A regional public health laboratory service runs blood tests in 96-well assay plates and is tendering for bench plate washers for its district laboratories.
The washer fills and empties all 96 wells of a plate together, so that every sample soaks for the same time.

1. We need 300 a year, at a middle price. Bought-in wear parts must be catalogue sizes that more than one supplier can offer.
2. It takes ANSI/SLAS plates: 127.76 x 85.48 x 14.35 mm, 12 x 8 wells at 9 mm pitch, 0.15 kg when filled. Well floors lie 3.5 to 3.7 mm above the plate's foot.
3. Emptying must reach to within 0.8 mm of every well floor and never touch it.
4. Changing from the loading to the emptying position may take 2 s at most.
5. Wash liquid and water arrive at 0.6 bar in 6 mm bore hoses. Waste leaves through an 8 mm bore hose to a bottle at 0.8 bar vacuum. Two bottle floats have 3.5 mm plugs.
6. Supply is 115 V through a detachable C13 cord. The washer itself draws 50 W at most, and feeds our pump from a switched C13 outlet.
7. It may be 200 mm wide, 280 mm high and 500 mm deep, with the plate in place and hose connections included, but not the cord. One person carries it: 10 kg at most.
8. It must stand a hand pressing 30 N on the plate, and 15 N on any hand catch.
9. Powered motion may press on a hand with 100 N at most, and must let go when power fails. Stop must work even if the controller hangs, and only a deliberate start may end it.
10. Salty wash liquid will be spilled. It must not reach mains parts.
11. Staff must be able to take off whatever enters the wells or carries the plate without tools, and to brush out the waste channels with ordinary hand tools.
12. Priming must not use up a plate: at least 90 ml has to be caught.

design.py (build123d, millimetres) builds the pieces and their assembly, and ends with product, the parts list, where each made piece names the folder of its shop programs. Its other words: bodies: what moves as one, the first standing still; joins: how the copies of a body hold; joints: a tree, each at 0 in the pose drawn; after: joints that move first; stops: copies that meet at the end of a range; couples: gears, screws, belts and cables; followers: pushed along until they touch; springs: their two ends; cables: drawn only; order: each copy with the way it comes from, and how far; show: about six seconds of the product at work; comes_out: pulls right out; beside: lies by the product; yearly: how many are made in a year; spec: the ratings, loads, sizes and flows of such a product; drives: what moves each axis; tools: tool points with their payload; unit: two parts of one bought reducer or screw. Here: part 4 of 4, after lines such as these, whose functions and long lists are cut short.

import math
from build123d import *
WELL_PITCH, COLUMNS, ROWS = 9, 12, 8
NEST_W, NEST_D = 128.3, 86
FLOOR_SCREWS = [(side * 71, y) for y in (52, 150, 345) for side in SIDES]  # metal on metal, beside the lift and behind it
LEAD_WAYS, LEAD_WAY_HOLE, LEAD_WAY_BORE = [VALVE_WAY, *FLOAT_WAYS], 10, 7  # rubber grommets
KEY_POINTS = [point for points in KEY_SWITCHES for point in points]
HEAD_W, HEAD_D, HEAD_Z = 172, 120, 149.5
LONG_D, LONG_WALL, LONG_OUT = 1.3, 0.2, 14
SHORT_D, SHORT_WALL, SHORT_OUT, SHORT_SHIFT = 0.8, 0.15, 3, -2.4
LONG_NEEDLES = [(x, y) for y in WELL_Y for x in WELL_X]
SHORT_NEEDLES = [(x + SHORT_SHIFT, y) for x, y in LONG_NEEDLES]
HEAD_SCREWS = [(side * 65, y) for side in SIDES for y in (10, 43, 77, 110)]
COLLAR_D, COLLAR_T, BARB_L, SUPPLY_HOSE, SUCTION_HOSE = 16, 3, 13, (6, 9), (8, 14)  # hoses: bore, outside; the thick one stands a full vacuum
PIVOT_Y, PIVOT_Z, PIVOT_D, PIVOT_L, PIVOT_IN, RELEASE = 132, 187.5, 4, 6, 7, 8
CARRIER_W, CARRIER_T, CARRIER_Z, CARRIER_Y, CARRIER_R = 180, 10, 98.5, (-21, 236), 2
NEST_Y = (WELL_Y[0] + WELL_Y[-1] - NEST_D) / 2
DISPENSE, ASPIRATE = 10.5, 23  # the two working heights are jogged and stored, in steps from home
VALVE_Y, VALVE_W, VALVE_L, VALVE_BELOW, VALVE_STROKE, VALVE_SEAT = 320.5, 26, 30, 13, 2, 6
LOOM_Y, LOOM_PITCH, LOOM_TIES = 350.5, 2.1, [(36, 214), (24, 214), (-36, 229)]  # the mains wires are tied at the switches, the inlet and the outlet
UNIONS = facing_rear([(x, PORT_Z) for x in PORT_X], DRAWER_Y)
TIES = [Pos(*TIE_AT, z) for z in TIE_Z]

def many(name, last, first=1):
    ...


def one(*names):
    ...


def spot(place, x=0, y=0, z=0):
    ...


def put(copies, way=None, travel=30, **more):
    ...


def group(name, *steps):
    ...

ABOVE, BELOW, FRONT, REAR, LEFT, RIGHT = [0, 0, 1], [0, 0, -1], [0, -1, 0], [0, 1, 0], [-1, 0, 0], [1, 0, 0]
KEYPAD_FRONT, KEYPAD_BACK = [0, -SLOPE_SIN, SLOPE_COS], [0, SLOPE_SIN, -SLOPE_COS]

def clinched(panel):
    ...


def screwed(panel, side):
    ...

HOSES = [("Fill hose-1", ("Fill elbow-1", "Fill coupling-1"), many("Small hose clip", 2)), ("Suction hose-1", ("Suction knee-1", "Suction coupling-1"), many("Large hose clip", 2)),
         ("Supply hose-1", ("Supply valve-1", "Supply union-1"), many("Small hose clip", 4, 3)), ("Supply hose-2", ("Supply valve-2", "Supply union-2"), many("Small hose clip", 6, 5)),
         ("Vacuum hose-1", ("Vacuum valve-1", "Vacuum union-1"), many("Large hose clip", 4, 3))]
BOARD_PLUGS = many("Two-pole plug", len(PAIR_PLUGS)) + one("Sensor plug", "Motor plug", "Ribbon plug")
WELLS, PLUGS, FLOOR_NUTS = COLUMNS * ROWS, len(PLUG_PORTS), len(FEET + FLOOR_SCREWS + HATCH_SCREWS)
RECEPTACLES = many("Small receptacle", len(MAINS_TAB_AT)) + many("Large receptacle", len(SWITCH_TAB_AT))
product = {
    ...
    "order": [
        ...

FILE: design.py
        group("coupling block", put("Coupling block-1"), put(one("Fill coupling", "Suction coupling"), FRONT, 40), put(many("Coupling circlip", 2), REAR, 20), put(many("Coupling ring", 2), FRONT, 8),
              put("Pivot block-1", ABOVE, 20), put(many("Pivot screw", 2), ABOVE, 20)),
        group("main board", put("Main board-1"), put(BOARD_PLUGS, ABOVE, 10)),
        group("shelf", *clinched("shelf"), put(many("Board post", 4) + many("Guard nut", 2) + ["Transformer nut-1", "Earth stud-2"], BELOW, 15),
              put(many("Mains nut", 4), FRONT, 5), put("Earth stud-1", REAR, 15), put("Grommet-2", ABOVE, 8), put(many("Lead grommet", len(LEAD_WAYS)), ABOVE, 8),
              *[put(copy, FRONT, 15) for copy in one("Earth washer", "Earth lug", "Earth nut")], put(one("Mains inlet", "Pump outlet"), REAR, 40), put(many("Mains screw", 4), REAR, 12),
              *[put([f"Switch housing-{k}", f"Switch rocker-{k}"], REAR) for k in (1, 2)], put(many("Float jack", 2), FRONT, 10), put(many("Jack nut", 2), REAR, 8),
              put("Jack guard-1", ABOVE, 60), put(many("Guard screw", 2), ABOVE, 10), put(RECEPTACLES, FRONT, 10),
              put("Transformer-1", ABOVE, 10), put("Transformer screw-1", ABOVE, 50), put("@main board", ABOVE, 10), put(many("Board screw", 4), ABOVE, 10),
              put(many("Loom tie", len(LOOM_TIES)), in_place="tied")),
        group("rear", *clinched("rear"), put(many("Drawer nut", 4), FRONT, 5)),
        group("display", put("Display board-1"), put(many("Key switch", len(KEY_POINTS)), KEYPAD_FRONT, 8), *[put([f"Digit-{k}", f"Digit segments-{k}"], KEYPAD_FRONT, 8) for k in range(1, 5)],
              put("Ribbon plug-2", KEYPAD_BACK, 8)),
        group("cover", *clinched("cover"), put("Earth stud-3", ABOVE, 15), *[put(copy, BELOW, 15) for copy in ("Earth washer-3", "Earth lug-3", "Earth nut-3")],
              put(many("Display post", 5), KEYPAD_FRONT, 8), put("@display", KEYPAD_BACK, 10), put(many("Display screw", 5), KEYPAD_BACK, 10),
              *[put(layer, KEYPAD_FRONT, 8) for layer in one("Keypad spacer", "Keypad foil", "Keypad membrane")]),
        group("right side", put("Right side-1"), put("Head rail-2", LEFT, 10), put(many("Rail screw", 4, 3), RIGHT, 15)),
        *[group(f"plug {k}", put(f"Gallery plug-{k}"), put(f"Plug ring-{k}", REAR if k <= COLUMNS else FRONT, 4)) for k in range(1, PLUGS + 1)],
        group("needle block", put("Needle block-1"), put(many("Long needle", WELLS), BELOW, 5), put(many("Short needle", WELLS), BELOW, 20),
              *[put(f"@plug {k}", FRONT if k <= COLUMNS else REAR, 15) for k in range(1, PLUGS + 1)], put(many("Head dowel", 2), ABOVE, 10)),
        group("head", put("Head cap-1"), put("Gasket-1", BELOW, 10), put("@needle block", BELOW, 12), put(many("Head screw", len(HEAD_SCREWS)), BELOW, 25), put("Latch pin-1", REAR, 15)),
        group("carrier", put("Carrier-1"), put(many("Plate locator", 2), ABOVE, 10)),
        put("Left side-1"), put("@floor", RIGHT, 40), put(many("Floor screw", len(FLOOR_SCREWS))[::2], BELOW, 15),
        put("@deck", ABOVE, 100), screwed("deck", -1),
        put("@table", ABOVE, 60), put(many("Table screw", 4), ABOVE, 30),
        put("@bulkhead", ABOVE, 100), screwed("bulkhead", -1),
        put("Head rail-1", RIGHT, 10), put(many("Rail screw", 2), LEFT, 15), put("@coupling block", RIGHT, 20), put("Block screw-1", LEFT, 25),
        # These two hoses are bent and pushed on their barbs, with their closed clips already on them
        *[step for hose, _, clips in HOSES[:2] for step in (put(hose, in_place="threaded"), put(clips, in_place="opened"))],
        put("@right side", RIGHT, 40), put(many("Floor screw", len(FLOOR_SCREWS))[1::2], BELOW, 15), put("Block screw-2", RIGHT, 25), screwed("deck", 1), screwed("bulkhead", 1),
        *[put([f"Foot-{k}", f"Foot washer-{k}"], BELOW, 10) for k in range(1, 5)], put(many("Foot screw", 4), BELOW, 20),
        put("@head", FRONT, 170), put(many("Lever spring", 2), ABOVE, 20), put("Release lever-1", ABOVE, 25), put("Shoulder screw-1", LEFT, 15), put("Shoulder screw-2", RIGHT, 15),
        put("@shelf", ABOVE, 85), screwed("shelf", -1), screwed("shelf", 1),
        put("@rear", REAR, 45), screwed("rear", -1), screwed("rear", 1), put(many("Cable tie", len(TIES)), in_place="tied"),
        put("@valves", REAR, 120), put(many("Drawer screw", 4), REAR, 12),
        *[put(copy, ABOVE, 15) for copy in ("Earth washer-2", "Earth lug-2", "Earth nut-2")],  # the cover's lead, with the cover lying by
        put("@cover", ABOVE, 60), screwed("cover", -1), screwed("cover", 1),
        put("@carrier", FRONT, 240),
        put("Cord connector-1", REAR, 20), put(one("Wall plug", "Purge tray"), ABOVE, 10),
    ],
    "show": [
        {"move": {"carrier": 120}, "seconds": 0.8}, {"move": {"carrier": 0}, "seconds": 0.8},
        {"move": {"lift": DISPENSE}, "seconds": 0.6}, {"move": {"wash valve": VALVE_STROKE}, "seconds": 0.4}, {"move": {"wash valve": 0}, "seconds": 0.3},
        {"move": {"lift": ASPIRATE, "vacuum valve": VALVE_STROKE}, "seconds": 0.8}, {"move": {"lift": DISPENSE, "vacuum valve": 0}, "seconds": 0.7},
        {"move": {"water valve": VALVE_STROKE}, "seconds": 0.3}, {"move": {"water valve": 0, "lift": 0}, "seconds": 0.6},
        {"move": {"release": RELEASE}, "seconds": 0.3}, {"move": {"head": 45}, "seconds": 0.6}, {"move": {"head": 0}, "seconds": 0.6}, {"move": {"release": 0}, "seconds": 0.2},
    ],
    "beside": one("Purge tray"),
    "spec": {
        "grams": 8000,
        "volts": 115, "watts": 50,
        "loads": [{"on": "Carrier-1", "newtons": 30, "way": BELOW, "at": [0, NEST_Y + NEST_D / 2, CARRIER_Z + CARRIER_T]}, {"joint": "release", "newtons": 15}],
        "flows": [
            *[{"of": "water", "bar": 0.6, "in": spot(UNIONS[k], z=BARB_L + 3), "out": [*SHORT_NEEDLES[40], HEAD_Z - SHORT_OUT + 1], "open": {f"{name} valve": VALVE_STROKE},
               "shut": {f"{name} valve": 0}, "bore": 0.4} for k, name in enumerate(("wash", "water"))],
            {"of": "water", "bar": 0.8, "in": [*LONG_NEEDLES[40], HEAD_Z - LONG_OUT + 1], "out": spot(UNIONS[2], z=BARB_L + 3), "open": {"vacuum valve": VALVE_STROKE},
             "shut": {"vacuum valve": 0}, "bore": 0.8},
        ],
    },
}
